**Background**

Police bomb squads still send a technician in a heavy suit to look at a suspect bag, because they have too few machines that can lift it. A regional police supply office wants a tracked bomb disposal robot with a gripping arm, driven from a safe distance. A small machining and welding firm will build five a year. Its milling vise opens to 150 mm, and one fitter and one electrician do all the assembly.

**Goals**

- Lift 30 kg with the arm at full stretch, in any direction on level ground, without tipping.
- Reach 1.8 m level from the arm's turning axis, and from the floor up to 2.3 m.
- Grip objects up to 300 mm thick.
- Drive at 0.8 km/h or more, climb 30 degree ramps and mount 200 mm steps.
- Work for 4 hours of mixed driving, handling and waiting.
- Show the operator the way ahead, the way behind, the grip and a wide view of the scene, and warn of nearby walls.
- Work by radio, and in radio silence over a cable.

**Constraints**

- Pass a 750 mm doorway with the arm stowed. Stowed length at most 1,900 mm and height at most 1,500 mm, to fit the squad's van.
- Mass at most 650 kg, for the van's ramp.
- 24 V system, charged from the van's 24 V charger.
- A stop control on the robot must cut all drive power. The arm must not drop, and the cameras must stay on.
- Outdoor use in rain and mud.
- Works cost at most EUR 90,000 each. Five a year will not pay for casting patterns or large moulds.

---

## What the brief asks of the machine

Traction is worked at the 650 kg limit. A 30 degree ramp then takes 650 × 9.81 × 0.5 = 3.2 kN, plus about 0.5 kN of rolling drag. For the arm, the payload's middle lies 1,800 mm from the shoulder, so 30 kg gives 30 × 9.81 × 1.8 = 530 N m. I estimate the lower arm at 20 kg, the upper arm with its camera at 17 kg and the hand at 14 kg. Together they bring the moment to about 940 N m.

## Getting over steps and through doors

1. **Tilting front tracks.** A fixed, upswept nose would mount a step but drop hard once the weight passes the edge. Short front tracks that tilt from 30 degrees up to 30 down can climb, then reach down to meet the ground. Raised fully, their tip axles stand 115 + 362 × sin 30° = 296 mm high, well above a 200 mm edge.

2. **One screw jack tilts both.** Its shortest lever is 133 mm, at 30 degrees down, where 10 kN gives 1,330 N m, or 4.2 kN at the tips. With the arm stowed, the bow's share of the 650 kg is less than half, or 3.2 kN. A 15 mm S355 bow beam leads the jack's push into the hull sides: 10 kN × 412 / 4 over 15 × 56² / 6 mm³ is 131 MPa.

3. **Upright traction motors behind the hull.** Two 336 mm motors lying end to end would not fit the 412 mm inside width, and the batteries need that room. Each 1.1 kW motor therefore stands on a bought 60:1 worm gearbox. Its rated 145 N m on a 51.8 mm sprocket radius pulls 2.8 kN, or 5.6 kN for both sides. At 50 rpm, 17 teeth of 19.05 mm pitch give 0.97 km/h.

4. **Chain tracks with rubber blocks.** A moulded rubber belt would need a large mould. Stock roller chain with steel slats needs only one small mould for the 212 blocks per robot. The gearboxes slide 24 mm to tension the tracks. The tow bars tie them together, so each rear wheel carrier has its own screw to even out the two sides.

## Lifting 30 kg at the end of a long arm

5. **Arm motors in the turret.** With motors in the joints, the shoulder drive would carry the whole 940 N m plus the outboard motors' weight, about 1,030 N m. Instead, three coaxial shafts leave the turret and 1:1 chains turn the elbow and wrist. Each worm then carries only its own link's share, and the hand keeps its attitude as the arm moves.

| Axis | Needed, about | Rated |
|---|---|---|
| Shoulder | 450 N m | 1,050 N m |
| Elbow | 310 N m | 590 N m |
| Wrist | 170 N m | 360 N m |

   The spare torque is for pushing and pulling, which the brief does not bound.

6. **One worm size for four axes.** Turret, shoulder, elbow and wrist share a module 4, 36:1 stage, so the shop makes one worm in batches. The bronze wheels are bought. At its 1,370 N m limit the shoulder worm thrusts 1,370 / 0.0723 = 18.9 kN. Disc springs preloaded to a nominal 19.2 kN hold it still at the rated torque, with almost no margin at that limit, and yield to shocks.

7. **Chains set the arm's section.** The elbow chain's two runs are 85.6 + 18 = 103.6 mm high and pass through a 106 mm opening, which makes the lower tube 130 mm high. Bending is small: 450 N m gives about 7 MPa and the shoulder's 1,370 N m limit about 20, where 6063-T6 yields at 170. At the elbow's 770 N m limit the chain pulls 18.0 kN against a breaking load of 55 kN.

8. **Hubs of 148 mm.** These fit the 150 mm vise. The turret walls, 160 mm wide, are clamped flat to the mill's table instead. Dowels carry the joint torque. The wrist's two are loaded most: 470 / (2 × 0.027) = 8.7 kN each, or 111 MPa in shear.

9. **Twisting cable through the turret.** A slip ring for the arm's 73 A peak would cost more than a cable that twists 200 degrees each way. The price is a limited turn, which the control holds through an absolute encoder. There is no hard stop, and an encoder fault could overtwist the cable and short it. So the control compares this encoder with the turret motor's own count, kept through switch-off, and stops the turret when they disagree. It opens the contactor only if the turret still turns, as that strands the robot beside the bomb.

## Holding the object and seeing it

10. **Parallel jaws on a worm.** They open to 360 mm and hold without power. The rated 200 N m, shared by two 200 mm fingers, presses with 500 N a side, so 30 kg needs a friction of 294 / 1,000 = 0.3. Rubber pads provide it on dry surfaces, but wet, smooth ones may not give as much. So nine grooves, 3 mm wide and 2 mm deep, drain each pad, and a second setting in the control closes the jaws at their 330 N m limit, which the worm then holds: friction of 294 / 1,650 = 0.18 suffices. The finger links are 7075 aluminium.

11. **Four cameras and ten range sensors.** One camera on the bow looks ahead, one on the turret looks back and one watches the grip; a zoom camera pans and tilts on a post. Three ultrasonic sensors a side, two ahead and two behind warn of walls.

## Power, stop and radio silence

12. **Lead batteries.** Lithium would save mass that the 650 kg limit, on my estimate, does not demand, at a higher price. Two 12 V, 134 Ah blocks sit low in the hull and help against tipping.

13. **One contactor cuts all drives.** Key switch, stop button and control board are in series with its coil. The main axes then hold by spring brakes, and the jaws, camera head and front tracks by self-locking worms or screws. Cameras and logic are fed through the key switch, ahead of the contactor.

14. **CAN joins the boards and angle sensors.** The bus cables run outside the arm, with loops at the shoulder and elbow, and enter the hand through the hollow wrist spindle. Most encoder, data and video lines are screened. A switch turns off both transmitters when the cable is in use.

## Making

- **Hull:** S235 plate, mostly 6 and 8 mm, laser-cut, welded and painted. The bow beam, turret deck and turret base are S355.
- **Turret walls, arm housings, wrist block:** 6061 aluminium, milled. Castings would need patterns.
- **Arm tubes, camera housing:** sawn from extruded 6063 profile, bought for several years at once.
- **Shafts, worms:** mostly 42CrMo4, turned, key-seated and ground.
- **Sprockets:** C45, milled, broached and induction-hardened.
- **Finger links and gripper plates:** laser-cut, with reamed pivots.
- **Joint caps, turret pod, wrist cover, camera cowl:** laser-sintered PA12, which needs no mould.
- **Tyres, track blocks:** pressed in two-plate moulds.
- **Jaw pads:** cut from 6 mm rubber sheet, grooved with a heated blade.
- **Bought:** motors, gearboxes, worm wheels, bearings, chains, jack, cameras, sensors and batteries.

## Assembly and service

1. Weld and paint the hull; fit glands, vents and switches.
2. Fit sprung arms, wheels, rollers and traction drives.
3. Fit front frame, jack and hubs. Screw the blocks to the chains on the bench, then wind the tracks on.
4. Fit board tray, batteries and the shelf that clamps them.
5. Build the pedestal on its deck and lower both on.
6. Build the turret box from left to right round the coaxial shafts, then bolt it on.
7. Add lower arm, upper arm, hand and chains; set the turnbuckles through their windows.
8. Add camera head, outer cables, lid and masts.

One fitter can do this with a hoist for the 30 kg traction drives, deck, turret box and batteries, while the electrician wires each stage.

For service, the masts unplug and the lid comes away with its rails. With the turret turned aside and the shelf off, the batteries lift out.

## Check against the brief

- **30 kg at full stretch:** the drives have the torque. Over the stern the antenna masts and traction motors stand in the way of a level arm, so "any direction" is missed there. A taller pedestal must raise the shoulder by more than 724 − (690 − 74) = 108 mm, so that the arm's hubs clear the motors, and the antennas must sit below the arm, which may cost radio range. Over the side, about 84 kg m tips the robot and about 130 holds it, on estimated masses; to be tested. The slewing ring's moment rating must be confirmed with its supplier.
- **Reach:** met, 2.00 m level, and from the floor to 2.54 m high.
- **Grip:** 360 mm opening, met. Holding wet, smooth objects, with the grooved pads and the 330 N m setting, is to be tested.
- **Speed:** met, 0.97 km/h.
- **Ramp and step:** the pull of 5.6 kN against 3.7 and the tips' height of 296 mm against 200 suffice; grip is to be tested. Whether the robot could tip backwards on the ramp must be worked out with the taller pedestal.
- **4 hours:** allows 134 / 4 = 33 A on average, and less from lead at that rate; to be tested.
- **Views and warning:** sensors cover all four sides, met. The views are met with the turret facing forward. The rear camera turns with it, so with the turret turned the view behind is missed, and the zoom camera must then look back. The rear camera must move to a rear sensor frame; its cable's way and a second camera input on a board in the hull have to be worked out.
- **Radio and cable:** the robot has a radio modem, a video transmitter and a cable socket; range to be tested. The operator's console and the cable drum are still to be designed.
- **Width:** met, 670 mm over the hub caps.
- **Length:** met, about 1,710 mm stowed and under 1,770 mm with tracks level and all take-up used.
- **Height:** met, 1,330 mm with the camera level, and about 1,450 mm with the shoulder raised.
- **Mass:** not shown yet. The design figure is 550 kg, but my sum by groups is nearer 590 kg, without the taller pedestal. A sum piece by piece must settle it before release, with lithium batteries in reserve, and the first robot gets weighed.
- **24 V:** the system is met, but the charging posts pass only about 7 A, so a full charge takes at least 19 hours. A stronger van charger would blow their 7.5 A fuse. The buyer must tell us its current, and posts, wires and fuse must then be sized to it.
- **Stop:** the circuit cuts all drives and keeps the cameras on, met. The brakes' hold under full load is to be tested.
- **Rain and mud:** hull, pod and worm cases have seals, gaskets or sealant; to be tested.
- **Cost:** not costed, so the EUR 90,000 limit stays open until suppliers' prices and the shop's hours are added up, before release. Bought drives, lead batteries, the shared worm and the absence of castings serve it.

One weak spot remains. With 30 kg at full stretch, the turret's 310 N m turns the arm uphill only on slopes up to about 15 degrees.

The model that follows has neither the taller pedestal and lower antennas nor the moved rear camera yet. To do next:

1. Test the jaws on wet, smooth objects, and the turret control with a false encoder signal; both hold up release, as a bomb could drop or a cable burn.
2. Redraw pedestal and antennas and work out tipping over the stern; this holds up release too.
3. Rewire the rear camera; the brief asks for its view, so this holds up release as well.
4. Add up mass and cost, and size the charging posts, wires and fuse to the van's charger; release waits for these too.

design.py (build123d, millimetres) builds the pieces and their assembly, and ends with product, the parts list, where each made piece names the folder of its shop programs. Its other words: bodies: what moves as one, the first standing still; joins: how the copies of a body hold; joints: a tree, each at 0 in the pose drawn; stops: copies that meet at the end of a range; loops: pins that close a linkage; couples: gears, screws, belts and cables; followers: pushed along until they touch; springs: their two ends; order: each copy with the way it comes from, and how far; show: about six seconds of the product at work; yearly: how many are made in a year; spec: the ratings, loads, sizes and flows of such a product; drives: what moves each axis; tools: tool points with their payload; harnesses: wires and cables with their ends, holds and runs, cut to length. Part 1 of 7:

FILE: design.py
"""Tracked bomb disposal robot. x to its right, y forward, z up; origin on the floor amid the road wheels."""
from functools import cache
from math import acos, asin, atan2, copysign, cos, degrees, dist, hypot, pi, radians, sin, sqrt, tan

from build123d import *


UP, DOWN, RIGHT, LEFT, FORE, AFT = (0, 0, 1), (0, 0, -1), (1, 0, 0), (-1, 0, 0), (0, 1, 0), (0, -1, 0)
BOTH = (1, -1)
SIDE = {1: "right", -1: "left"}
CUT = Mode.SUBTRACT

STEEL, C45, CRMO, STAINLESS = "mild steel S235", "steel C45", "alloy steel 42CrMo4", "stainless steel 304"  # 42CrMo4 comes quenched and tempered
ALU, ALU_HARD, ALU_SHEET, ALU_PROFILE = "aluminium 6061-T6", "aluminium 7075-T6", "aluminium 5052-H32", "aluminium 6063-T6"
BRONZE, ACETAL, NYLON, RUBBER = "phosphor bronze", "acetal (POM)", "PA12", "rubber NR"
BLUE, NAVY, WHITE, BLACK = "#1673d2 paint", "#2e4565 paint", "white paint", "#2c2f34 anodised aluminium"
SILVER, ZINC, BRIGHT, DARK = "anodised aluminium", "zinc steel", "steel", "blackened steel"
TREAD, CHARCOAL = "#626264 rubber", "#33373c plastic"

# ---- Standard parts
# Every screw goes in with thread locker, and the flanges of the outer cases are bedded in sealant; neither is drawn
CAP, BUTTON, SUNK, HEX, GRUB = "ISO4762", "ISO7380", "ISO10642", "ISO4017", "ISO4026"
SCREW_NAME = {CAP: "Cap screw", BUTTON: "Button screw", SUNK: "Countersunk screw", HEX: "Hex bolt", GRUB: "Set screw"}
PITCH = {3: 0.5, 4: 0.7, 5: 0.8, 6: 1, 8: 1.25, 10: 1.5, 12: 1.75}
TAP_DRILL = {3: 2.5, 4: 3.3, 5: 4.2, 6: 5, 8: 6.8, 10: 8.5, 12: 10.2}
CLEAR = {3: 3.4, 4: 4.5, 5: 5.5, 6: 6.6, 8: 9, 10: 11, 12: 13.5}
CAP_HEAD = {3: 5.5, 4: 7, 5: 8.5, 6: 10, 8: 13, 10: 16, 12: 18}
COUNTERBORE = {3: 6.5, 4: 8, 5: 10, 6: 11, 8: 15, 10: 18}
BUTTON_HEAD = {3: 5.7, 4: 7.6, 5: 9.5, 6: 10.5, 8: 14}
SOCKET = {3: 2.5, 4: 3, 5: 4, 6: 5, 8: 6, 10: 8, 12: 10}
WASHERS = {8: (8.4, 16, 1.6), 10: (10.5, 20, 2), 20: (21, 37, 3)}  # ISO 7089: bore, outside, thickness
KEYS = {  # by shaft: width and height of DIN 6885 key stock, depth of the seat, keys round the shaft
    12: (4, 4, 2.5, 1), 19: (6, 6, 3.5, 1), 28: (8, 7, 4, 1), 35: (10, 8, 5, 1), 65: (8, 5, 3, 1), 90: (10, 8, 5, 1),
    30: (8, 7, 4, 4), 50: (10, 8, 4.5, 4), 70: (10, 8, 4.5, 4)}  # the arm's short hubs take four square-ended keys of their full length, each fitted by hand
CIRCLIPS = {30: (28.6, 1.5, 37), 50: (47, 2, 58), 65: (62, 2.5, 74)}  # DIN 471 by shaft: groove, thickness, outside
LOCK_NUTS = {50: (1.5, 70, 11), 70: (2, 92, 12)}  # DIN 981 by thread: pitch, outside, width
BEARINGS = {  # bore, outside, width, kind, grams
    "6205": (25, 52, 15, None, 130), "6006": (30, 55, 13, "sealed ball", 120), "6206": (30, 62, 16, "sealed ball", 200),
    "6007": (35, 62, 14, "sealed ball", 160), "6010": (50, 80, 16, "ball", 260), "6813": (65, 85, 10, "sealed ball", 130),
    "30204": (20, 47, 15.25, "tapered roller", 120), "32010": (50, 80, 20, "tapered roller", 370), "32914": (70, 100, 20, "tapered roller", 490)}
TIGHT, SNUG = 0.02, 0.012  # mean interference of an m5 journal or an N7 seat, and of a k5 journal
SLIDE = 0.03  # mean play of an H7 bore on an h6 shaft
SEAT = {code: sizes[1] - TIGHT for code, sizes in BEARINGS.items()} | {"30204": 47 + SLIDE}  # the worms' bearings slide against their springs
BUSH_PLAY = 0.06  # a stock bronze bush's bore stands over its shaft
CHAIN_PITCH, CHAIN_ROLLER = 19.05, 12
CHAIN_12B, CHAIN_60H = (11.7, 19.4, 22.6, 16), (12.6, 26, 29, 18)  # ISO 606: between the plates, over the plates, over the pins, height of a plate
TOOTH_WIDTH, TOOTH_SEAT, TOOTH_HEIGHT = 11, 6.2, 5.5
PRESSURE_ANGLE, LEAD_IN = 20, 0.5
SOCKETS = {  # width or diameter, height, depth
    **{f"Micro-Fit 2x{n}": (3 * n + 1.2, 7.2, 6) for n in (1, 2, 3, 4)}, **{f"Mini-Fit 2x{n}": (4.2 * n + 1.5, 10, 9) for n in (1, 2, 3)},
    "Mega-Fit 2x2": (13.4, 14, 9), "SMA": (8.2, 0, 4), "ferrule": (13, 8, 12), "push-pull 8": (8.2, 0, 10), "push-pull 4": (8.2, 0, 10), "M5 4": (5.2, 0, 5)}

# ---- Hull
HULL_HALF, SIDE_T, WALL_T, DECK_T = 214, 8, 6, 8
INNER_HALF = HULL_HALF - SIDE_T
HULL_REAR, HULL_FRONT, BELLY, DECK = -505, 320, 80, 455
FLOOR, RIM = BELLY + WALL_T, DECK - DECK_T
DECK_SEAM, FOAM_T, FOAM_GAP = -64, 3, 2  # the covers bear on the rails and squeeze the foam by a third
WALL_TOP = RIM - FOAM_GAP
RAIL_W, RAIL_H, RAIL_SCREW_Z = 20, 25, 428
RAIL_X = INNER_HALF - RAIL_W / 2
LID_RAIL = {"span": (-490, -68), "side": (-463, -345, -310, -160, -125, -91), "top": (-355, -300, -170, -115)}
DECK_RAIL = {"span": (-60, 279), "side": (-30, 120, 245, 270), "top": (-10, 90, 225)}
BOW_BEAM_T, BOW_BEAM_END, BOW_BEAM_MIDDLE = 15, (170, 30), (90, 56)  # thickness; x and depth where it narrows and where it is deepest
BOW_BEAM_SCREWS = [(s * x, 294) for s in BOTH for x in (110, RAIL_X)]
DECK_SCREWS = [(s * RAIL_X, y) for s in BOTH for y in DECK_RAIL["top"]] + BOW_BEAM_SCREWS
CLAMP_PITCH, SIDE_CLAMP_PITCH, CLAMP_T = 55, 35, 4
STRIP_W, STRIP_T, STRIP_SCREWS = 36, 6, [(x, DECK_SEAM + 14) for x in (-150, -50, 50)]
BULKHEAD_Y, BULKHEAD_T, BULKHEAD_TOP = -122, 4, 300
NOSE_HALF, CHEEK_T, AXLE_TUBE_D, AXLE_TUBE_HALF = 76, 12, 64, 88
CHEEK_TOP, CHEEK_R = 320, 44

# ---- Running gear
TRACK_X, FRONT_TRACK_X = 280, 172
WHEEL_PITCH, WHEEL_Z, WHEEL_D, RIM_D = 296, 115, 184, 168
WHEEL_Y = [WHEEL_PITCH * (k - 1.5) for k in range(4)]
RIM_IN, RIM_OUT, COVER_T, COVER_D = 24, 47, 3, 174  # from the middle of the track
RIM_BORE, PRESSED = 25.05, 0.08  # PRESSED: interference between two turned or bored pieces
COVER_SCREWS, HUB_CAP_D, HUB_CAP_T = (76, 6, 30), 58, 8
ARM_T, ARM_PIVOT, ARM_TAIL, ARM_TAIL_R, ARM_SWING = 40, (120, 10), (-120, -15), 12, 7
PIVOT_BUSH = (25, 30, 16, 38, 3)
PIN_D, PIN_CAP_D = 25, 42
STRUT_FOOT = WHEEL_Z + ARM_TAIL[1] + ARM_TAIL_R
STRUT_TRAVEL = (ARM_PIVOT[0] - ARM_TAIL[0]) * sin(radians(ARM_SWING)) + (ARM_PIVOT[1] - ARM_TAIL[1]) * (1 - cos(radians(ARM_SWING)))
PLUNGER_D, PLUNGER_L, SPRING_ROOM, SPRING_SEAT, SPRING_L = 42, 120, 32, 64, 130  # heights from the strut's foot
STRUT_D, STRUT_MOUTH, STRUT_NECK, STRUT_TOP, STRUT_NECK_D = 54, 73, 176, 206, 46
STRUT_BOLTS = (-18, 18)
CARRIER_BOLTS, CARRIER_PAD_BOLTS, CARRIER_SLOT = [(-28, 112), (-28, 148), (4, 130)], [(-42, 130), (22, 112), (22, 148)], (-10, 20)  # from the wheel's axis
CARRIER_MID, CARRIER_BACK, CARRIER_LUG = 130, -58, (-94, -78)
ROLLER_Y, ROLLER_Z, ROLLER_D, ROLLER_HALF = (-423, 246), 341, 90, 46
SPROCKET_Y, SPROCKET_Z, SPROCKET_TEETH, FRONT_TEETH = -690, 293, 17, 26
SLAT_RISE = WHEEL_D / 2 - CHAIN_PITCH / 2 / sin(pi / FRONT_TEETH)  # from the chain's joints to the running face
SLAT_W, SLAT_T, TRACK_W, GUIDE_H = 31, 3, 96, 11
BLOCK_FOOT, BLOCK_TOP, BLOCK_H = 29, 23, WHEEL_Z - WHEEL_D / 2 - SLAT_T
BLOCK_CORE, BLOCK_SCREWS = (22, 80, 5), (-16, 16)
TRACK_START = -71  # angle of the first chain joint on the fourth wheel

# ---- Front tracks
TILT, TILT_RANGE, FLIPPER_L = 22, (-30, 30), 19 * CHAIN_PITCH
FLIPPER_IN, FLIPPER_T, FLIPPER_BUSH = 92, 15, (40, 46, 15, 54, 3)
FLIPPER_OUT = FLIPPER_IN + FLIPPER_T
HUB_D, HUB_IN, HUB_BEARING_X, AXLE_SCREW_X = 90, FRONT_TRACK_X - RIM_OUT - 6, 292, 40
TIP_BEARING_X, TIP_SLOT, TIP_NOSE = 184, 12, 42
BEAM_Y, BEAM_W, BEAM_H, BEAM_BOLTS = 250, 56, 40, (-15, 15)
FORK_PIN, FORK_BOLTS, EYE_W, CLEVIS_D, CLEVIS_HALF = (280, 50), (-36, 36), 24, 12, 23
ANCHOR, JACK_NOSE, JACK_ROD = (338, 430), 315, 325  # each length from its own eye
CLIP_GROOVE, CLIP_T, CLIP_D = 9, 1.1, 18.5  # DIN 6799

# ---- Traction drives and stern
GEARBOX_HALF, GEARBOX_CENTRES, GEARBOX_BACK, GEARBOX_FOOT = 51, 63, -62, -34
GEARBOX_X = INNER_HALF - GEARBOX_HALF
GEARBOX_BOLTS, GEARBOX_PILOT = (85, 4, 45), 60
MOTOR_FACE, MOTOR_D, MOTOR_L, MOTOR_BOLTS, MOTOR_PILOT = 95, 140, 336, (115, 4, 45), 95  # IEC 90 B14 flange
STEP_Z, STEP_W, STEP_L, STEP_H, STEP_PAD_T, STERN_BOLT_X = 56, 114, 54, 26, 12, 42
TOW_BAR_Z, TOW_BAR_T = (14, -24), 20
DRUM_D, DRUM_END, DRUM_HOLES = 104, 321, (52, 6, 0)
TAKE_UP, SLIDE_PLATE, SLIDE_PLATE_T, JACK_LUG_Y, JACK_LUG = (-20, 4), 82, 12, 45, (16, 30, 12)  # sliding the gearboxes aft takes up two pitches of track

# ---- Range sensors
SENSOR_W, SENSOR_H, SENSOR_DEPTH, SENSOR_BOLT_X = 86, 54, 48, 30
HOOD_T, HOOD_L, HOOD_SCREWS = 2, 72, [(s * 25, 24) for s in BOTH]
SENSOR_PORTS = {"rear": ("M5 4", (0, 0, 0), DOWN), "bottom": ("M5 4", (0, -SENSOR_H / 2, 14), AFT)}
SIDE_SENSOR_Y, SIDE_SENSOR_Z = (-347, -51, 272), 245
FRAME_T, FRAME_SENSOR, FRONT_FRAME_Z = 12, 106, 392  # the sensor's height over the frame's bolts

# ---- Pose and ranges; arm angles count up from forward
LOWER_ANGLE, UPPER_ANGLE, HAND_ANGLE, JAW_ANGLE, PAN_ANGLE = 160, 0.5, -3, 12, -32
TURRET_RANGE, LOWER_RANGE, ELBOW_RANGE, WRIST_RANGE = (-200, 200), (-40, 180), (-162, 58), (-110, 110)
UNFOLDED = {"shoulder": -70, "elbow": 70}  # the hand lies on the turret until the arm is raised
SIDEWAYS = {"turret": 90, "elbow": 175}  # the lower arm passes the masts only with the turret turned
PAN_RANGE, CAMERA_TILT_RANGE = (-180, 180), (-90, 90)

# ---- Worm stages of turret, shoulder, elbow and wrist
WORM_MODULE, WORM_D, WORM_L, WHEEL_TEETH, WHEEL_W, WORM_CENTRES, BACKLASH = 4, 47.5, 64, 36, 36, 96, 0.2
WORM_WALL, PLATE_T, WORM_JOURNAL, WORM_STUB = 80, 16, (91 - BEARINGS["30204"][2], 91), 152  # from the worm's middle
STUB_D, STUB_KEY, WORM_CAP_T, BELL_LIP = 19, (132, 36), 10, 16
WORM_FACE = WORM_WALL + PLATE_T
BELL_D, BELL_L, BELL_SCREWS, BELL_PILOT, GEAR_FLANGE_T = 84, 50, (72, 4, 45), 42, 8
SMALL_FRAME, LARGE_FRAME = (62, 55, 90), (80, 90, 105)  # diameter, length of the gearhead, length of the motor
LARGE_FLANGE_D, LARGE_FLANGE_SCREWS = 104, [(s * 43.5, t * 15) for s in BOTH for t in BOTH]
# Shoulder and elbow worms: at each end a caged spring pack presses a ring onto the plate with 19.2 kN, over the 18.9 kN of the shoulder's peak torque.
# So the worm stands still under any lift, and the rings, faced to suit, set its bearings. A shock lifts a ring by 0.7 at most, at 29 kN.
BUFFER_DISC, BUFFER_CONE, BUFFER_TRAVEL, BUFFER_SCREWS = (25.4, 50, 3), 0.45, 0.7, (72, 6, 0)  # DIN 2093 A 50; its cone of 1.1 as fitted
BUFFER_RING_D, BUFFER_RING_T, BUFFER_CAP_H, BELL_NECK_D = 54, 3, 24, 60
BUFFER_H = 4 * BUFFER_DISC[2] + 2 * BUFFER_CONE
BRAKE_D, BRAKE_L = 78, 55
TERMINAL_BOX = (62, 62, 50)
ANGLE_HEAD_RISE, ANGLE_HEAD_OUT, ANGLE_HEAD_BACK = 30, 30, 150

# ---- Turret
TURRET_Y, PEDESTAL_D, PEDESTAL_BORE, PEDESTAL_H, V_RING_D = 88, 186, 158, 107, 170
PEDESTAL_SCREWS = [(*polar(86, 90 + s * a), 0) for s in BOTH for a in (55, 90, 125, 160)]
TURRET_WORM_H, PILLOW_H, PILLOW_BOLTS, WORM_HOOD_BOLTS = 44, 86, (-12, 12), [(s * 68, 37) for s in BOTH]  # over the deck
PEDESTAL_DOWELS, PILLOW_DOWELS = [(*polar(86, a), 0) for a in (-17.5, 162.5)], (-32, 32)
PAN_T, PAN_SEAL, SLEW_ENCODER, SLEW_ENCODER_SCREWS, ENCODER_COLLAR = 16, (50, 62, 7), (84, 64, 18), (74, 3, 90), 8
PILLOW_TIES = [(s * 30, 36.5) for s in BOTH]  # from the worm's axis
WORM_WINDOW = (60, 31, 62)  # length, radius, distance from the axis
SLEW_H, SLEW_T, SLEW_BORE, SLEW_RACE, SLEW_D = 89, 22, 70, 116, 165
SLEW_INNER_BOLTS, SLEW_OUTER_BOLTS, SLEW_HEAD_DEPTH = (90, 8, 22.5), (148, 8, 22.5), 8.2
BASE_H, BASE_T, POD_R, TRUNK_BORE, TURRET_KEY_L = 119, 20, 100, 32, 25
SHOULDER_Y, SHOULDER_Z, BOX_TOP, BOX_ROOF_T = 234, 690, 138, 4
BOX_FLOOR = DECK + BASE_H + BASE_T - SHOULDER_Z  # from the shoulder axis
WORM_X = {"shoulder": -40, "elbow": 70, "wrist": 180}
BOX_WALLS = {"Turret left wall": (-95, -70), "Shoulder partition": (-10, 15), "Elbow partition": (100, 120), "Turret right wall": (210, 226)}
BOX_LEFT, BOX_RIGHT = BOX_WALLS["Turret left wall"][0], BOX_WALLS["Turret right wall"][1]
WALL_MIDDLES = [sum(span) / 2 for span in BOX_WALLS.values()]
WALL_END_SCREWS, WALL_FOOT_SCREWS, WALL_TOP_SCREWS = (-40, 46, 128), (-38, 55), (-45, 45)
PLATE_SCREWS = [(x, z) for x in WALL_MIDDLES for z in WALL_END_SCREWS]
FLUSH_SCREWS = [(x, z) for x in WALL_MIDDLES[:2] for z in WALL_END_SCREWS[:2]]  # the pod slides down over these
WALL_END_DOWELS, WALL_FOOT_DOWELS, SHIM_T = (-76, 4), (-16, 32), 1
SEAL_RING_D, SEAL_RING_SCREWS, SIDE_CAP_D, SIDE_CAP_T, SIDE_CAP_SCREWS = 184, (168, 4, 45), 150, 11, (132, 10, 18)
WALL_SHOULDER, RETAINER_D, RETAINER_T, RETAINER_SCREWS = 3, 112, 4, (96, 4, 45)  # they shut in the bearings that take the wrist and elbow wheels' thrust
WRIST_CLIP_X = BOX_RIGHT + WALL_SHOULDER
WRIST_SHAFT_END = WRIST_CLIP_X + 6
ANGLE_SENSOR_D, ANGLE_SENSOR_T, ANGLE_SENSOR_SCREWS = 66, 18, (54, 4, 45)
MAGNET_CUP_D, MAGNET_CUP_L = 16, 8
ANGLE_SENSOR_PORTS = {"top": ("Micro-Fit 2x4", (0, 0, ANGLE_SENSOR_T), UP), "side": ("Micro-Fit 2x4", (20, 0, 13), RIGHT)}

# ---- Arm; x of its faces, from left to right
LINK_L = 34 * CHAIN_PITCH
LOWER_X, LOWER_H, UPPER_X, UPPER_H = (-192, -108), 130, (-68, -4), 116
TUBE_SIDE, TUBE_TOP, TUBE_GROOVES, GROOVE_W = 6, 4, (-32, 0, 32), 7
NECK, TONGUE_END, TONGUE_T, TONGUE_SCREWS, TONGUE_PLAY = 84, 160, 8, (104, 146), 0.2
JOINT_D, WRIST_D, HOUSING_FLOOR, LID_T = 148, 116, 14, 6  # the hubs are 2 under 150 to fit the vise
JOINT_LID_SCREWS, WRIST_LID_SCREWS = (132, 4, 45), [(*polar(52, a), 0) for a in (90, 150, 210, 270)] + [(70, s * 52, 0) for s in BOTH]
SHOULDER_FLANGE_D, SHOULDER_BOLTS, ELBOW_FLANGE_D, ELBOW_BOLTS, WRIST_FLANGE_D, WRIST_BOLTS = 110, (90, 8, 22.5), 100, (80, 6, 0), 80, (60, 4, 45)
ELBOW_BOSS_X, SPINDLE_FLANGE_X = -80, -78
ELBOW_TEETH, WRIST_TEETH, ELBOW_CHAIN_X, LOWER_CHAIN_X, UPPER_CHAIN_X, ARM_HUB_HALF = 14, 12, -137.5, -173.5, -36, 11
ELBOW_HUB, ELBOW_KEY = (-12, 15.5), (ELBOW_CHAIN_X + 2, 25)
NUT_X = ELBOW_CHAIN_X + ELBOW_HUB[0]
SHAFT_END_X = LOWER_X[0] + 3
LOWER_BUCKLE, UPPER_BUCKLE, BUCKLE_WINDOW = (405, 1), (324, -1), 76  # the chains' turnbuckles: place along the link, and side
BUCKLE_L, BUCKLE_D, TOMMY_D, TOMMY_HOLES, TOMMY_PITCH = 7 * CHAIN_PITCH, 17, 5, 4, 7
CAP_H, LONG_CAP_H, CAP_BASE, CAP_PORT_H, PLUG_D = 64, 100, {"Joint cap": 73, "Long joint cap": 61}, 13, 16
SIGN_L, SIGN_H, SIGN_AT = 350, 92, 355
SIGN_SCREWS = [(SIGN_AT + x, y) for x in (-160, 160) for y in (-18, 18)]
HATCH_AT, HATCH_D, HATCH_BORE, HATCH_SCREWS = LINK_L - 200, 74, 40, (58, 4, 45)
ARM_CLIPS = (200, 450)
DOWEL_D, DOWEL_L, SHOULDER_DOWELS, ELBOW_DOWELS, WRIST_DOWELS = 10, 24, (90, 4, 0), (80, 3, 30), (54, 2, 90)

# ---- Wrist box and gripper: x across from the roll axis, y ahead of the wrist axis
HAND_X, WRIST_BOX_X, WRIST_BOX_H, WRIST_BOX_CORNER = 88, (-76, 84), 104, 18
BOX_TAIL, BLOCK_REAR, BLOCK_FRONT, NOSE_END, NOSE_D, BACK_PLATE_T = -185, -44, 58, 85, 100, 6
BACK_SCREWS = [(x, s * 34) for x in (-64, 72) for s in BOTH]
WRIST_PLATE_SCREWS = [(s * 46, y) for s in BOTH for y in (-30, 44)]
WRIST_SIDE_SCREWS = [(s * 22, y) for s in BOTH for y in (-22, 44)]
ROLL_MODULE, ROLL_TEETH, PINION_TEETH, ROLL_GEAR_Y, ROLL_BEARING_Y = 1.5, 58, 18, (-32, -18), 16
ROLL_CENTRES = ROLL_MODULE * (ROLL_TEETH + PINION_TEETH) / 2
SMALL_MOTOR_D, SMALL_MOTOR_L, SMALL_MOTOR_PILOT, SMALL_MOTOR_SCREWS, SMALL_SHAFT_D, SMALL_SHAFT_L = 42, 100, 22, (32, 4, 45), 12, 30
SLIP_RING_SCREWS, SPINDLE_BORE, ROLL_GEAR_BORE = (34, 3, 60), 54, 65 + SNUG + SLIDE
PALM_Y, PALM_T, PALM_H, PALM_HALF, CHEEK_PLATE_T, GRIPPER_END = 98, 14, 41, 62, 10, 192
JAW_MOTOR_D, JAW_GEAR_L, JAW_MOTOR_L, JAW_MOTOR_PILOT, JAW_MOTOR_SCREWS, JAW_SHAFT_L, JAW_KEY_L = 52, 54, 104, 28, (43, 4, 45), 60, 40
SPINDLE_COVER_T, SPINDLE_MOUTH, HAND_LEAD, LEAD_SEAL_D = 5, 60, 3, 6
SPINDLE_END, LEAD_SEAL_R = PALM_Y - SPINDLE_COVER_T, (JAW_MOTOR_D + SPINDLE_MOUTH) / 4
PALM_BOLTS, PALM_EDGE_SCREWS, BRIDGE_SCREWS = [(s * 40, t * 11) for s in BOTH for t in BOTH], (-54, -27, 27, 54), (-12, 12)
JAW_MODULE, JAW_WORM_D, JAW_WORM_L, JAW_TEETH, JAW_WHEEL_W, JAW_PIVOT, JAW_DOWEL = 2.5, 29.8, 36, 22, 24, (42.5, 146), 15
FINGER_OFFSET, FINGER_L, FINGER_W, FINGER_T, JAW_L, JAW_H, JAW_PAD = (36, -18), 200, 22, 8, 214, 40, (6, 110)
BRIDGE_BUSH, THRUST_BEARING = (12, 16, 12), (12.1, 26, 4)
REAR_THRUST_BEARING, ROLL_BRAKE_L, DRIVE_PIN_Y = (17, 30, 4), 20, BLOCK_REAR + 5
REAR_THRUST_SEAT, PILOT_DEPTH = (REAR_THRUST_BEARING[1] + 0.2, REAR_THRUST_BEARING[2] - 0.3), 3
JAW_SHUT, JAW_OPENING = -3, 360
JAW_FACE = JAW_PIVOT[0] + FINGER_L * sin(radians(JAW_SHUT))  # from the inner knee to the pad's face
JAW_WIDE = degrees(asin(sin(radians(JAW_SHUT)) + JAW_OPENING / 2 / FINGER_L))

# ---- Cameras
CAMERA_BOX, CAMERA_FOOT_H, CAMERA_SCREW_X, GRIPPER_CAMERA_Y = (52, 86, 46), 14, 33, 172
BOW_SCREWS, BOW_CAMERA_Y, BOW_LAMP_X, BOW_GLAND_Y = [(s * 40, 300) for s in BOTH], 372, 72, 248
REAR_CAMERA_DIP, REAR_STRIP = 20, (30, 46)
POST_AT, HEAD_SEAT = -34, 140  # behind and over the elbow axis
HEAD_BOX, HEAD_BOX_H, HEAD_SCREWS, HEAD_MOTOR, HEAD_SHAFT_L = 76, 54, (68, 4, 45), (26, 100), 20
HEAD_DRIVE_PORT = ("push-pull 8", (HEAD_BOX / 2, 12, HEAD_BOX_H - 10), RIGHT)
COLLAR_D, COLLAR_H, POST_D, POST_L, POST_FLANGE_T = 48, 40, 16, 124, 6
TILT_SEAT_SCREWS = (36, 4, 45)
HOUSING_SECTION, HOUSING_WALL, HOUSING_SPAN, HOUSING_END_T, CRADLE_SCREWS, CRADLE_L = (80, 78), 4, (-125, 135), 12, (44, 4, 45), 24
HEAD_LAMP_Y, SLED_SCREWS, HEAD_GLANDS, HEAD_GLAND_RISE = 92, (10, 110), {"head camera": 15, "head lamp": -15}, 20
COWL_L, COWL_T = 52, 2
SLED_W, SLED_T, SLED_SPAN, ZOOM_SCREWS = 50, 6, (-112, 118), (45, 95)

# ---- Antennas
MAST_X, MAST_Y, MAST_SCREWS, MAST_FOOT_T, MAST_D, MAST_SPAN = 162, -468, (54, 3, 90), 4, 20, (90, 300)  # heights over the deck
LEG_D, LEG_R, LEG_RISE, LEG_SLANT, LEG_BEND, LEG_TOP = 8, 31, 62, 30, 16, 22
MAST_HEAD_T, ANTENNA_D, ANTENNA_BACK, ANTENNA_L = 6, 22, 62, {1: 212, -1: 158}

# ---- Electrics
BATTERY, BATTERY_X, BATTERY_Y, TERMINAL_AT = (173, 341, 283), 90, -305, (45, 140)
SHELF_Z, SHELF_T, SHELF_POSTS = FLOOR + BATTERY[2] + 2 * FOAM_GAP, 4, [(s * 188, y) for s in BOTH for y in (-395, -215)]
BATTERY_FRAME_T, SHELF_POST_D = 6, 16
SHELF_HALF, SHELF_SPAN, SHELF_NOTCHES, SHELF_NOTCH_Y, PAD_SPAN = 198, (-440, -200), ((166, 108), (-20, -166)), -245, (-430, -250)
BOOT_W, BOOT_L, BOOT_H, BOOT_WALL, TERMINAL_D, TERMINAL_H = 26, 44, 28, 2, 20, 8
SHELF_UNITS = {  # what it is, size, place, grams
    "Traction controller": ("two-channel DC motor controller 24 V 2 x 150 A with brake outputs, encoder inputs and CAN", (150, 110, 32), (0, -345), 1100),
    "Main fuse": ("sealed fuse block 24 V with a 250 A slow main fuse and a 7.5 A tap", (40, 50, 32), (135, -283), 180),
    "Drive contactor": ("gas-tight DC contactor 24 V 400 A with sealed fused taps of 80 A and 40 A", (50, 56, 50), (135, -380), 480),
    "Radio modem": ("radio modem 12 V 2 W", (60, 90, 22), (-150, -330), 200),
    "Video transmitter": ("analogue video and sound transmitter 12 V 3 W", (30, 70, 22), (177, -315), 90)}
PORTS = {  # plug, mouth, way out
    "Traction controller": {
        "plus": ("ferrule", (75, -35, 18), RIGHT), "minus": ("ferrule", (-63, 55, 18), FORE), "bus": ("Micro-Fit 2x1", (-20, 55, 18), FORE),
        "arm": ("Mega-Fit 2x2", (60, 55, 18), FORE), "hull": ("Mega-Fit 2x2", (25, 55, 18), FORE),
        **{f"{SIDE[s]} {name}": (plug, (s * x, -55, 18), AFT) for s in BOTH for name, plug, x in (("a", "ferrule", 64), ("b", "ferrule", 49), ("signals", "Micro-Fit 2x3", 32))}},
    "Main fuse": {"in": ("ferrule", (0, 25, 18), FORE), "out": ("ferrule", (0, -25, 18), AFT), "tap": ("Mini-Fit 2x1", (0, 0, 32), UP)},
    "Drive contactor": {"in": ("ferrule", (0, 28, 18), FORE), "out": ("ferrule", (-25, 0, 18), LEFT), "arm": ("Mega-Fit 2x2", (-13, 28, 40), FORE),
                        "hull": ("Mega-Fit 2x2", (-25, 14, 41), LEFT), "coil": ("Micro-Fit 2x1", (-25, -14, 42), LEFT)},
    "Radio modem": {"data": ("Micro-Fit 2x2", (30, 20, 13), RIGHT), "aerial": ("SMA", (-12, -45, 15), AFT)},
    "Video transmitter": {"data": ("Micro-Fit 2x3", (0, 22, 22), UP), "aerial": ("SMA", (-5, -35, 15), AFT)},
    "Bus distributor": {"in": ("push-pull 8", (22, -20, 11), RIGHT), "elbow": ("push-pull 4", (22, 20, 11), RIGHT), "head": ("push-pull 8", (-11, -35, 13), AFT), "hand": ("push-pull 8", (-11, 35, 13), FORE)},
    "Angle sensor": ANGLE_SENSOR_PORTS, "Range sensor": SENSOR_PORTS, "Head drive": {"camera": HEAD_DRIVE_PORT}}
SENSOR_CABLE, THIN_CABLE, HEAD_CABLE, BUS_D, MOTOR_CABLE, TRUNK_D, TRACTION_CABLE = 3, 4, 5, 7, 9, 12, 16
SHELF_TIES, LUG_T = {"trunk": (96, TRUNK_D), "feed": (62, 10), "signals": (0, 6)}, 1.5  # x, bundle
WALL_TIES = [(-440, 402, FORE, 4), (-240, 402, FORE, 4), (-280, 245, FORE, 4), (-124, 335, FORE, 5), (10, 245, FORE, 6), (180, 245, FORE, 5)]  # y, z, way, bundle
TRUNK_BAR_T, TRUNK_GLAND, TRUNK_POSTS = 6, 20, [(s * 62, TURRET_Y) for s in BOTH]
TRAY_MOUNTS, MOUNT_H, TRAY_T, TRAY_W, TRAY_Y = [(s * 170, y) for s in BOTH for y in (-108, -78)], 15, 4, 364, -78
BOARD_T, BOARD_HOLE, BOARD_LIFT, HAND_BOARD_LIFT = 1.6, 3.2, 10, 60
CONTROL_BOARD, CONTROL_X, CONTROL_HOLES = (160, 100), -75, [(x, y) for x in (-75, -25, 25, 75) for y in (-45, 45)]
DRIVER_BOARD, DRIVER_X, POD_BOARD_Y, DRIVER_HOLES = (130, 100), 88, -8, [(s * 60, y) for s in BOTH for y in (-45, 0, 45)] + [(s * 19, -45) for s in BOTH]
SUPPLY_SOCKET = (44, 12)
SUPPLY_PEGS = [(3, SUPPLY_SOCKET[0] + 3.18, SUPPLY_SOCKET[1] + s * 13.72) for s in BOTH]  # Mega-Fit 2x4
HAND_BOARD, HAND_BOARD_X, HAND_BOARD_HOLES, HAND_CABLE_X, HAND_CABLE_HOLE = (80, 90), -8, [(s * 35, t * 40) for s in BOTH for t in BOTH], -56, 11
CAMERA_BOARD, CAMERA_BOARD_Z, CAMERA_BOARD_HOLES = (50, 100), -60, [(s * 20, t * 45) for s in BOTH for t in BOTH]
POD_H, POD_WALL, POD_LID_T, POD_SCREWS = 70, 3, 3, [(s * 93, 42) for s in BOTH] + [polar(93, a) for a in (200, 270, 340)]
POD_RIM, POD_GASKET_W, POD_WEEPS = POD_H - FOAM_GAP, 14, (225, 300)
POD_NOTCHES = {"shoulder motor": (245, 0, MOTOR_CABLE), "elbow motor": (287, 0, MOTOR_CABLE), "wrist motor": (315, 0, MOTOR_CABLE),  # way out, shift along the wall, cable
               "rear camera": (0, 0, THIN_CABLE), "wrist sensor": (0, 21, THIN_CABLE), "arm bus": (180, -10, BUS_D)}
NOTCH_W, NOTCH_DROP = 15, 10
STOP_AT, KEY_AT, CHARGE_AT = (-141, 138), (-152, 90), [(-171, 47), (-148, 47)]
SWITCH_PLATE, SWITCH_PLATE_T = ((-184, -112), (24, 172)), 2
SWITCH_PLATE_SCREWS = [(x + 7 * s, y + 7 * t) for x, s in zip(SWITCH_PLATE[0], BOTH) for y, t in zip(SWITCH_PLATE[1], BOTH)]
SWITCH_HOLES = [(22.4, *STOP_AT), (19.4, *KEY_AT), *((12.4, *at) for at in CHARGE_AT)]
DECK_GLANDS = {"turret motor": (16, MOTOR_CABLE, 115, 5), "bow camera": (12, THIN_CABLE, 0, BOW_GLAND_Y), "bow lamp": (12, THIN_CABLE, BOW_LAMP_X, BOW_GLAND_Y)}  # thread, cable, place
REAR_GLANDS = {f"{SIDE[s]} {name}": (size, cable, s * 62, z) for s in BOTH for name, size, cable, z in (("traction", 25, TRACTION_CABLE, 390), ("rear sensor", 12, SENSOR_CABLE, 432))}
FRONT_GLANDS = {"actuator": (16, MOTOR_CABLE, -90, 362), **{f"{SIDE[s]} front sensor": (12, SENSOR_CABLE, s * GEARBOX_X, 405) for s in BOTH}}
TOGGLES, TETHER_AT, AERIAL_AT = [(-36, 378), (-14, 378)], (16, 392), (98, 428)
VENTS, VENT_BORE, VENT_SCREWS = [(155, 404), (-155, 290)], 60, (72, 4, 45)  # outlet and inlet for the batteries' charging gas
DECK_HOLES = [*SWITCH_HOLES, *((4, *at) for at in SWITCH_PLATE_SCREWS), *((size, x, y) for size, _, x, y in DECK_GLANDS.values())]
REAR_WALL_HOLES = [(size, x, z) for size, _, x, z in REAR_GLANDS.values()] + [(12.4, *at) for at in (*TOGGLES, TETHER_AT)] + [(12.4, s * AERIAL_AT[0], AERIAL_AT[1]) for s in BOTH]
FRONT_WALL_HOLES = [(size, x, z) for size, _, x, z in FRONT_GLANDS.values()]
DISTRIBUTOR, DISTRIBUTOR_AT, UPPER_CLIP, CLIP_REACH, CLIP_RISE = (44, 70, 22), 290, 450, 12, 6
UPPER_TOP_SCREWS = [(DISTRIBUTOR_AT + s * (DISTRIBUTOR[1] / 2 + 6), 32) for s in BOTH] + [(UPPER_CLIP, 32)]

# ---- Pins of the boards' sockets, in order
FEED_PINS, POWER_PINS = ["BATTERY", "ARMED", "COIL", "GND"], ["+24V"] * 4 + ["GND"] * 4
TRUNK_PINS = ["+12V", "CANH", "VIDEO", "GND", "CANL", "GND"]
BUS_PINS, HEAD_PINS = ["BUS24", "AUX12", "CANH", "VIDEO", "GND", "GND", "CANL", "GND"], ["AUX12", *TRUNK_PINS[1:]]
PANEL_PINS = ["BATTERY", "ARMED", "BATTERY", "KEYED", "KEYED", "GND"]
SHELF_PINS = ["MODEM12", "GND", "TX", "RX", "SLOW", "GND", "TETHER", "GND", "CANH", "CANL", "SENDER12", "GND", "AUDIO", "VIDEO", "GND"]
CAMERA_PINS, NODE_PINS, LAMP_PINS = ["AUX12", "GND", "CAMERA", "GND"], ["AUX12", "GND", "CANH", "CANL"], ["AUX12", "LAMP"]
TETHER_PINS, ZOOM_PINS = ["LINE_A", "LINE_B", "VIDEO", "GND"], ["AUX12", "GND", "TX", "RX", "MIC", "CAMERA", "GND"]


# ======== Features ========


def polar(radius, angle, centre=(0, 0)):
    return centre[0] + radius * cos(radians(angle)), centre[1] + radius * sin(radians(angle))


def heading(a, b):
    return degrees(atan2(b[1] - a[1], b[0] - a[0]))


def ring_of(circle, z, centre=(0, 0)):
    """The points of a bolt circle (diameter, count, first angle) at height z."""
    diameter, count, first = circle
    return [(*polar(diameter / 2, first + 360 * k / count, centre), z) for k in range(count)]


def spot(at=(0, 0, 0), z=UP, x=None):
    """A place whose z axis points the given way."""
    return Location(Plane(origin=at, x_dir=x or (FORE if abs(z[0]) > 0.5 else RIGHT), z_dir=z))


def block(x, y, z, mode=Mode.ADD):
    """A box between two values on each axis."""
    with Locations((sum(x) / 2, sum(y) / 2, sum(z) / 2)):
        Box(abs(x[1] - x[0]), abs(y[1] - y[0]), abs(z[1] - z[0]), mode=mode)


def rod(diameter, length, at=(0, 0, 0), way=UP, mode=Mode.ADD):
    with Locations(spot(at, way)):
        Cylinder(diameter / 2, length, align=(Align.CENTER, Align.CENTER, Align.MIN), mode=mode)


def spun(section, place=Location(), mode=Mode.ADD):
    """Revolves a section of (radius, z) about the z axis of a place."""
    face = Face(Wire.make_polygon([(r, 0, z) for r, z in section]))
    add(Solid.revolve(face, 360, Axis.Z).moved(place), mode=mode)


def sunk_tool(section, mouths, out):
    tool = Solid.revolve(Face(Wire.make_polygon([(r, 0, -depth) for r, depth in section])), 360, Axis.Z)
    add([tool.moved(spot(mouth, out)) for mouth in mouths], mode=CUT)


def drill(diameter, depth, mouths, out=UP):
    """Plain holes into a face that looks toward out."""
    sunk_tool([(0, 0), (diameter / 2, 0), (diameter / 2, depth), (0, depth)], mouths, out)


def seat_bore(diameter, depth, mouth, out=UP):
    """A seat with its lead-in."""
    r = diameter / 2
    sunk_tool([(0, 0), (r + LEAD_IN, 0), (r, LEAD_IN), (r, depth), (0, depth)], [mouth], out)


def tap(size, depth, mouths, out=UP):
    """Blind threads; the core hole goes three pitches further and ends in the drill's point."""
    core, floor = TAP_DRILL[size] / 2, depth + 3 * PITCH[size]
    sunk_tool([(0, 0), (size / 2, 0), (size / 2, depth), (core, depth), (core, floor), (0, floor + 0.6 * core)], mouths, out)


def dowel_holes(size, depth, mouths, out=UP):
    """Blind and reamed; the drill goes a little further."""
    r, core = size / 2, (size - 0.15) / 2
    sunk_tool([(0, 0), (r, 0), (r, depth), (core, depth), (core, depth + 1), (0, depth + 1 + 0.6 * core)], mouths, out)


def screw_heads(size, seats, out=UP):
    """The socket screws that hold a bought unit's covers."""
    for seat in seats:
        rod(CAP_HEAD[size], 1.5, seat, out)
        slab(hexagon(SOCKET[size]), 0, 1.5, Plane(spot(seat, out)), CUT)


def counterbore(size, depth, head_depth, mouths, out=UP):
    head, shank = COUNTERBORE[size] / 2, CLEAR[size] / 2
    sunk_tool([(0, 0), (head, 0), (head, head_depth), (shank, head_depth), (shank, depth), (0, depth)], mouths, out)


def countersink(size, depth, mouths, out=UP):
    head, shank = 1.12 * size, CLEAR[size] / 2  # ISO 10642
    sunk_tool([(0, 0), (head, 0), (shank, head - shank), (shank, depth), (0, depth)], mouths, out)


def recess(plug, mouth, out):
    """The socket of a bought unit."""
    wide, high, deep = SOCKETS[plug]
    slab(panel(across(wide), across(high)) if high else Face(Wire.make_circle(wide / 2)), -deep, 2, Plane(spot(mouth, out)), CUT)


def turned(start, outside, inside=(), edge=LEAD_IN):
    """A stepped round body from z = start; a step is (diameter, z where it ends). Free edges get a lead-in chamfer."""
    def stairs(steps):
        return [(d / 2, z) for (d, end), begin in zip(steps, [start] + [s[1] for s in steps]) for z in (begin, end)]
    corners = [Vector(*p) for p in stairs(outside) + stairs(inside or [(0, outside[-1][1])])[::-1]]
    section = []
    for a, b, c in zip(corners[-1:] + corners, corners, corners[1:] + corners[:1]):
        broken = edge and b.X and (b - a).cross(c - b).Z > 0 and min((b - a).length, (c - b).length) > 3.2 * edge
        section += [b + (a - b).normalized() * edge, b + (c - b).normalized() * edge] if broken else [b]
    spun([(p.X, p.Y) for p in section])


def outline(corners, radius=0):
    """A polygon with rounded corners."""
    with BuildSketch(mode=Mode.PRIVATE) as sketch:
        Polygon(*corners, align=None)
        if radius:
            fillet(sketch.vertices(), radius)
    return sketch.sketch


def panel(x, y, radius=0):
    return outline([(x[0], y[0]), (x[1], y[0]), (x[1], y[1]), (x[0], y[1])], radius)


def across(size):
    return -size / 2, size / 2


def slab(sketch, start, end, plane=Plane.XY, mode=Mode.ADD):
    """Extrudes a sketch between two heights over a plane."""
    extrude(plane.offset(start) * sketch, amount=end - start, dir=plane.z_dir, mode=mode)


def wraps(circles):
    """For a band led anticlockwise round circles (x, y, radius): the angle at which it meets each, and its wrap."""
    leave = [heading(a, b) - degrees(acos((a[2] - b[2]) / dist(a[:2], b[:2]))) for a, b in zip(circles, [*circles[1:], circles[0]])]
    return [(leave[k - 1], (leave[k] - leave[k - 1]) % 360) for k in range(len(circles))]


def lever(circles):
    """The outline that a band round circles (x, y, radius) makes."""
    arcs = [[polar(c[2], meet + wrap * f, c) for f in (0, 0.5, 1)] for c, (meet, wrap) in zip(circles, wraps(circles))]
    edges = [e for arc, after in zip(arcs, arcs[1:] + arcs[:1]) for e in (Edge.make_three_point_arc(*arc), Edge.make_line(arc[2], after[0]))]
    return Face(Wire(edges))


def key_turns(shaft):
    return [Rot(0, 0, angle) for angle in range(0, 360, 360 // KEYS[shaft][3])]


def keyseat(shaft, middle, length):
    width, _, depth, count = KEYS[shaft]
    if count == 1:  # P9
        seat = lever([(0, middle + s * (length - width) / 2, (width - TIGHT) / 2) for s in BOTH])
    else:  # N9
        seat = Pos(0, middle) * panel(across(width), across(length + 5), 2.5)
    for turn in key_turns(shaft):
        slab(seat, shaft / 2 - depth, shaft / 2 + 1, Plane(turn * Plane.YZ.location), CUT)


def keyway_top(shaft):
    return shaft / 2 + KEYS[shaft][1] - KEYS[shaft][2] + 0.3


def keyway(shaft, span):
    for turn in key_turns(shaft):
        slab(turn * panel((0, keyway_top(shaft)), across(KEYS[shaft][0])), *span, mode=CUT)


def shaft_key(shaft, span):
    """The key that a bought shaft comes with."""
    block((0, keyway_top(shaft) - 0.3), across(KEYS[shaft][0] - SLIDE), span)


def clip_groove(shaft, start, fit=0):
    """The steps of a circlip groove, for turned()."""
    groove, thickness, _ = CIRCLIPS[shaft]
    return (shaft + fit, start - 0.05), (groove, start + thickness + 0.05)


def pitch_radius(teeth):
    return CHAIN_PITCH / 2 / sin(pi / teeth)


def sprocket_outline(teeth):
    """Seats on the pitch circle, the first on +x; each flank is struck from the next seat."""
    step, flank = 360 / teeth, CHAIN_PITCH - TOOTH_SEAT
    rise = degrees(asin(TOOTH_HEIGHT / flank))
    edges = []
    for k in range(teeth):
        before, seat, after = (polar(pitch_radius(teeth), (k + i) * step) for i in (-1, 0, 1))
        on, back = heading(seat, after), heading(after, seat)
        edges += [
            Edge.make_three_point_arc(*(polar(TOOTH_SEAT, a, seat) for a in (heading(seat, before), k * step + 180, on))),
            Edge.make_three_point_arc(*(polar(flank, back + rise * f, after) for f in (0, 0.5, 1))),
            Edge.make_line(polar(flank, back + rise, after), polar(flank, on - rise, seat)),
            Edge.make_three_point_arc(*(polar(flank, on - rise * f, seat) for f in (1, 0.5, 0)))]
    return Face(Wire(edges))


def gear_outline(module, teeth, backlash):
    """Involute teeth, the first on +x."""
    pitch, pressure = module * teeth / 2, radians(PRESSURE_ANGLE)
    base, root, tip = pitch * cos(pressure), pitch - 1.25 * module, pitch + module
    foot = max(base, root)

    def half(r):
        roll = acos(min(base / r, 1))
        return degrees(pi / 2 / teeth - backlash / 2 / pitch + tan(pressure) - pressure - tan(roll) + roll)
    radii = [foot + (tip - foot) * f for f in (0, 0.12, 0.35, 0.65, 1)]
    edges = []
    for middle in (360 * k / teeth for k in range(teeth)):
        rising, falling = ([Vector(*polar(r, middle + s * half(r))) for r in radii] for s in (-1, 1))
        gap = (middle + half(foot), middle + 180 / teeth, middle + 360 / teeth - half(foot))
        edges += [Edge.make_spline(rising), Edge.make_three_point_arc(rising[-1], polar(tip, middle), falling[-1]), Edge.make_spline(falling[::-1]),
                  Edge.make_three_point_arc(*(polar(root, a) for a in gap))]
        if foot > root:
            edges += [Edge.make_line(polar(root, middle + s * half(foot)), polar(foot, middle + s * half(foot))) for s in BOTH]
    return Face(Wire.combine(edges)[0])


def lead_angle(module, worm):
    return degrees(asin(module / worm))


def worm_lead(module, worm):
    return pi * module / cos(radians(lead_angle(module, worm)))


def worm_groove(module, worm, backlash):
    """Width of a worm's groove at its root."""
    return worm_lead(module, worm) / 2 + backlash - 2.5 * module * tan(radians(PRESSURE_ANGLE))


def throated_rim(module, worm, teeth, width, backlash):
    """A rim that wraps a right-handed one-start worm, its first tooth on +x. Each gap is the envelope of the thread, so the flanks bear along lines."""
    lead = worm_lead(module, worm)
    pitch = teeth * lead / 2 / pi
    centres, rim, throat = pitch + worm / 2, pitch + 1.4 * module, worm / 2 - module

    def flank(radius, root, z, side):
        angles = []
        for k in range(-40, 41):
            turn = degrees(acos(root / radius)) * k / 40
            x, y = polar(radius, turn)
            half = lead / 4 + backlash / 2 - (hypot(centres - x, z) - worm / 2) * tan(radians(PRESSURE_ANGLE))
            angles.append(turn + degrees((lead * atan2(z, centres - x) / 2 / pi + side * half - y) / pitch))
        return Vector(*polar(radius, side * max(side * a for a in angles)), z)

    def gap(z):
        root = centres - sqrt((worm / 2 + 1.25 * module) ** 2 - z ** 2)
        shares = [0, 0.25, 0.5, 0.75, 1]
        a, b = ([flank(root + (rim + 0.5 - root) * f, root, z, side) for f in shares] for side in BOTH)
        return Wire([Edge.make_spline(a, parameters=shares), Edge.make_line(a[-1], b[-1]), Edge.make_spline(b[::-1], parameters=shares), Edge.make_line(b[0], a[0])])
    lip = sqrt(throat ** 2 - (centres - rim) ** 2)
    sides = Wire.make_polygon([(rim, 0, lip), (rim, 0, width / 2), (0, 0, width / 2), (0, 0, -width / 2), (rim, 0, -width / 2), (rim, 0, -lip)], close=False)
    add(Solid.revolve(Face(Wire([*sides.edges(), Edge.make_three_point_arc((rim, 0, -lip), (centres - throat, 0, 0), (rim, 0, lip))])), 360, Axis.Z))
    cutter = Solid.make_loft([gap(k * (width + 1) / 6) for k in range(-3, 4)])
    add([cutter.moved(Rot(0, 0, (k + 0.5) * 360 / teeth)) for k in range(teeth)], mode=CUT)


def worm_thread(module, worm, length, backlash):
    """Cuts a right-handed one-start groove that crosses +x at z = 0."""
    lead, root, depth = worm_lead(module, worm), worm / 2 - 1.25 * module, 2.25 * module + 0.5
    low = worm_groove(module, worm, backlash) / 2
    high = low + depth * tan(radians(PRESSURE_ANGLE))
    section = Face(Wire.make_polygon([(root, 0, -low), (root + depth, 0, -high), (root + depth, 0, high), (root, 0, low)]))
    groove = Solid.sweep(section, Wire([Edge.make_helix(lead, lead, root)]), is_frenet=True).moved(Pos(0, 0, lead / 4) * Rot(0, 0, 90))
    turns = int(length / 2 / lead) + 2
    for k in range(-turns, turns):
        add(groove.moved(Pos(0, 0, k * lead)), mode=CUT, clean=False)


@cache
def chain_joints(circles, start):
    """The joints of a closed chain with an even number of links; the first lies at that angle on the first circle."""
    laps = wraps(circles)
    stretches = []
    for c, (meet, wrap), after in zip(circles, laps, [*circles[1:], circles[0]]):
        a, b = polar(c[2], meet + wrap, c), polar(after[2], meet + wrap, after)
        stretches += [(radians(wrap) * c[2], lambda s, c=c, meet=meet: polar(c[2], meet + degrees(s / c[2]), c)),
                      (dist(a, b), lambda s, a=a, b=b: polar(s, heading(a, b), a))]
    total = sum(length for length, _ in stretches)

    def point(s):
        s %= total
        for length, along in stretches:
            if s <= length + 1e-6:
                return along(s)
            s -= length
    count, link = 2 * round(total / 2 / CHAIN_PITCH), CHAIN_PITCH
    for _ in range(3):
        run = [radians((start - laps[0][0]) % 360) * circles[0][2]]
        for _ in range(count):
            run.append(run[-1] + 2 * link - dist(point(run[-1]), point(run[-1] + link)))
        link *= total / (run[-1] - run[0])
    return [point(s) for s in run[:-1]]


def roller_chain(joints, sizes=CHAIN_12B):
    """Side plates, rollers and pin ends through the joints, about z = 0."""
    inside, outside, pins, height = sizes
    links = list(zip(joints, joints[1:] + joints[:1]))
    ways = [heading(a, c) for a, c in zip(joints[-1:] + joints, joints[1:] + joints[:1])]
    outer, inner = (Wire.make_polygon([p for (a, b), way in zip(links, ways) for p in (
        polar(height / 2, way + side, a), polar(height / 2 - 1.5, heading(a, b) + side, polar(CHAIN_PITCH / 2, heading(a, b), a)))]) for side in (-90, 90))
    plate = Solid.extrude(Face(outer, [inner]), (0, 0, (outside - inside) / 2))
    pin = [(0, pins / 2), (3, pins / 2), (3, inside / 2), (CHAIN_ROLLER / 2, inside / 2)]
    roller = Solid.revolve(Face(Wire.make_polygon([(r, 0, z) for r, z in pin] + [(r, 0, -z) for r, z in pin[::-1]])), 360, Axis.Z)
    add([plate.moved(Pos(0, 0, z)) for z in (inside / 2, -outside / 2)] + [roller.moved(Pos(*j)) for j in joints], clean=False)


# ======== The parts list ========

PIECES, MAKERS = {}, {}


def made(name, material, finish, *sizes, **more):
    def listed(maker):
        PIECES[name] = {"folder": name.lower().replace(" ", "_"), "material": material, "finish": finish, **more}
        MAKERS[name] = maker, sizes
        return maker
    return listed


def bought(name, what, finish=None, grams=None, *sizes, **more):
    def listed(maker):
        PIECES[name] = {key: value for key, value in {"bought": what, "finish": finish, "grams": grams, **more}.items() if value}
        MAKERS[name] = maker, sizes
        return maker
    return listed


def threads(size, depth, mouths, out=UP, pitch=None, male=False):
    return [{"male": male, "d": size, "pitch": pitch or PITCH[size], "from": list(m), "to": [a - depth * b for a, b in zip(m, out)]} for m in mouths]


# ======== Standard parts ========


def hexagon(flats):
    return outline([polar(flats / 2 / cos(pi / 6), 60 * k) for k in range(6)])


def make_screw(kind, size, length):
    r = size / 2
    shank = [(0, -length), (0.8 * r, -length), (r, 0.1 * size - length)]
    with BuildPart() as p:
        if kind == CAP:
            head, top = CAP_HEAD[size] / 2, size
            spun(shank + [(r, 0), (head, 0), (head, 0.9 * top), (0.9 * head, top), (0, top)])
        elif kind == BUTTON:
            head, top = BUTTON_HEAD[size] / 2, 0.55 * size
            spun(shank + [(r, 0), (head, 0), (head, 0.2 * top), (0.8 * head, 0.65 * top), (0.55 * head, top), (0, top)])
        elif kind == SUNK:
            top = 0
            spun(shank + [(r, -0.62 * size), (1.12 * size, 0), (0, 0)])
        else:
            top = 0
            spun(shank + [(r, 0), (0, 0)])
        if kind == HEX:
            slab(hexagon(CAP_HEAD[size]), 0, 0.65 * size)
        else:
            slab(hexagon(SOCKET[size] * {CAP: 1, GRUB: 0.6}.get(kind, 0.8)), top - size * (0.55 if kind == CAP else 0.35), top, mode=CUT)
    return p.part

def make_ring(bore, outside, width):
    with BuildPart() as p:
        turned(0, [(outside, width)], [(bore, width)], edge=0)
    return p.part


def make_nut(size, flats, height):
    with BuildPart() as p:
        slab(hexagon(flats), 0, height)
        rod(size, height, mode=CUT)
    return p.part


def make_key(shaft, length):
    width, height, depth, count = KEYS[shaft]
    plan = lever([(0, s * (length - width - 0.2) / 2, width / 2) for s in BOTH]) if count == 1 else panel(across(width), across(length - 0.2))
    with BuildPart() as p:
        slab(plan, shaft / 2 - depth, shaft / 2 - depth + height, Plane.YZ)
    return p.part


def make_dowel(size, length):
    with BuildPart() as p:
        turned(0, [(size + TIGHT, length)], edge=0.8)
    return p.part


def make_face_seal(bore, outside, width):
    with BuildPart() as p:  # as fitted, its lip a little into the face that it rubs
        r, rim, body = bore / 2, outside / 2, 0.6 * width
        spun([(r, 0), (rim, 0), (rim, body), (r + 2.5, body), (rim - 0.5, width - 0.7), (rim - 1.5, width + 0.3), (r, body + 0.5)])
    return p.part


def make_circlip(groove, thickness, outside, gap):
    with BuildPart() as p:
        turned(0, [(outside, thickness)], [(groove, thickness)], edge=0)
        block((0, outside), across(gap), (0, thickness), CUT)
    return p.part


def make_lock_nut(size):
    _, outside, width = LOCK_NUTS[size]
    with BuildPart() as p:
        spun([(size / 2, 0), (size / 2 + 3.5, 0), (outside / 2, 3), (outside / 2, width), (size / 2, width)])
        with PolarLocations(outside / 2, 4):
            Box(5, 6, 2 * width, mode=CUT)
    return p.part


def make_bush(bore, outside, length, flange=0, collar=0):
    with BuildPart() as p:
        turned(-collar, [(flange, 0)] * bool(flange) + [(outside + TIGHT, length)], [(bore + BUSH_PLAY, length)], edge=0.3)
    return p.part


def make_gland(size, cable):
    with BuildPart() as p:
        top = 13 + 0.75 * size
        spun([(cable / 2, -8), (size / 2, -8), (size / 2, 5.5), (0.67 * size, 5.5), (0.67 * size, top - 6), (size / 2, top), (cable / 2, top)])
        slab(hexagon(size + 3), 0, 3.5)
        rod(cable, 4, mode=CUT)
    return p.part


# ======== Hull ========


def side_holes():
    """(diameter, y, z) of all that is bolted to a side plate."""
    holes = [(CLEAR[6], y, RAIL_SCREW_Z) for y in LID_RAIL["side"] + DECK_RAIL["side"]]
    holes += [(CLEAR[12], y, ROLLER_Z) for y in ROLLER_Y]
    holes += [(CLEAR[10], WHEEL_Y[0] + y, WHEEL_Z + z) for y, z in CARRIER_PAD_BOLTS]
    for wheel in WHEEL_Y[1:3]:
        holes += [(CLEAR[12], wheel + ARM_PIVOT[0], WHEEL_Z + ARM_PIVOT[1])]
        holes += [(CLEAR[8], wheel + ARM_TAIL[0] + y, STRUT_FOOT + (STRUT_NECK + STRUT_TOP) / 2) for y in STRUT_BOLTS]
    for y in SIDE_SENSOR_Y:
        holes += [(14, y, SIDE_SENSOR_Z)] + [(CLEAR[5], y + s * SENSOR_BOLT_X, SIDE_SENSOR_Z) for s in BOTH]
    return holes


@made("Side plate", STEEL, BLUE)
def make_side_plate():
    tail, low, high = SPROCKET_Y + GEARBOX_BACK + 0.5, SPROCKET_Z - 66, SPROCKET_Z + 66
    with BuildPart() as p:
        slab(outline([(HULL_REAR, BELLY), (HULL_FRONT, BELLY), (HULL_FRONT, WALL_TOP), (HULL_REAR, WALL_TOP), (HULL_REAR, high), (tail, high), (tail, low), (SPROCKET_Y + 40, low), (HULL_REAR, 150)], 2), 0, SIDE_T)
        for size in {d for d, _, _ in side_holes()}:
            drill(size, SIDE_T, [(y, z, SIDE_T) for d, y, z in side_holes() if d == size])
        for size, y, z in [(GEARBOX_PILOT + 0.4, 0, 0)] + [(CLEAR[8], y, z) for y, z, _ in ring_of(GEARBOX_BOLTS, 0)]:
            slab(lever([(SPROCKET_Y + y + end, SPROCKET_Z + z, size / 2) for end in TAKE_UP]), 0, SIDE_T, mode=CUT)
    return p.part


@made("Floor plate", STEEL, BLUE)
def make_floor_plate():
    with BuildPart() as p:
        slab(panel((-INNER_HALF, INNER_HALF), (HULL_REAR, HULL_FRONT), 1), 0, WALL_T)
        drill(CLEAR[8], WALL_T, [(x, y, WALL_T) for x, y in SHELF_POSTS])
    return p.part


@made("Rear wall", STEEL, BLUE)
def make_rear_wall():
    with BuildPart() as p:
        slab(panel((-INNER_HALF, INNER_HALF), (FLOOR, WALL_TOP), 1), 0, WALL_T)
        for size, x, z in REAR_WALL_HOLES:
            drill(size, WALL_T, [(x, z, WALL_T)])
        for at in VENTS:
            drill(VENT_BORE, WALL_T, [(*at, WALL_T)])
            drill(4, WALL_T, ring_of(VENT_SCREWS, WALL_T, at))
    return p.part


@made("Front wall", STEEL, BLUE)
def make_front_wall():
    with BuildPart() as p:
        slab(panel((-INNER_HALF, INNER_HALF), (FLOOR, WALL_TOP), 1), 0, WALL_T)
        drill(CLEAR[8], WALL_T, [(s * GEARBOX_X + t * STERN_BOLT_X, FRONT_FRAME_Z, WALL_T) for s in BOTH for t in BOTH])
        for size, x, z in FRONT_WALL_HOLES:
            drill(size, WALL_T, [(x, z, WALL_T)])
    return p.part


@made("Bow beam", "structural steel S355", BLUE)
def make_bow_beam():
    wall = HULL_FRONT - WALL_T
    half = [(x, wall - depth) for x, depth in ((INNER_HALF, 0), (INNER_HALF, BOW_BEAM_END[1]), BOW_BEAM_END, BOW_BEAM_MIDDLE)]
    with BuildPart() as p:  # welded from below; leads the jack's 10 kN from the anchor lugs into the side plates, and carries the deck's front edge
        slab(outline(half[::-1] + [(-x, y) for x, y in half]), 0, BOW_BEAM_T)
        drill(6, BOW_BEAM_T, [(x, y, BOW_BEAM_T) for x, y in BOW_BEAM_SCREWS])
    return p.part
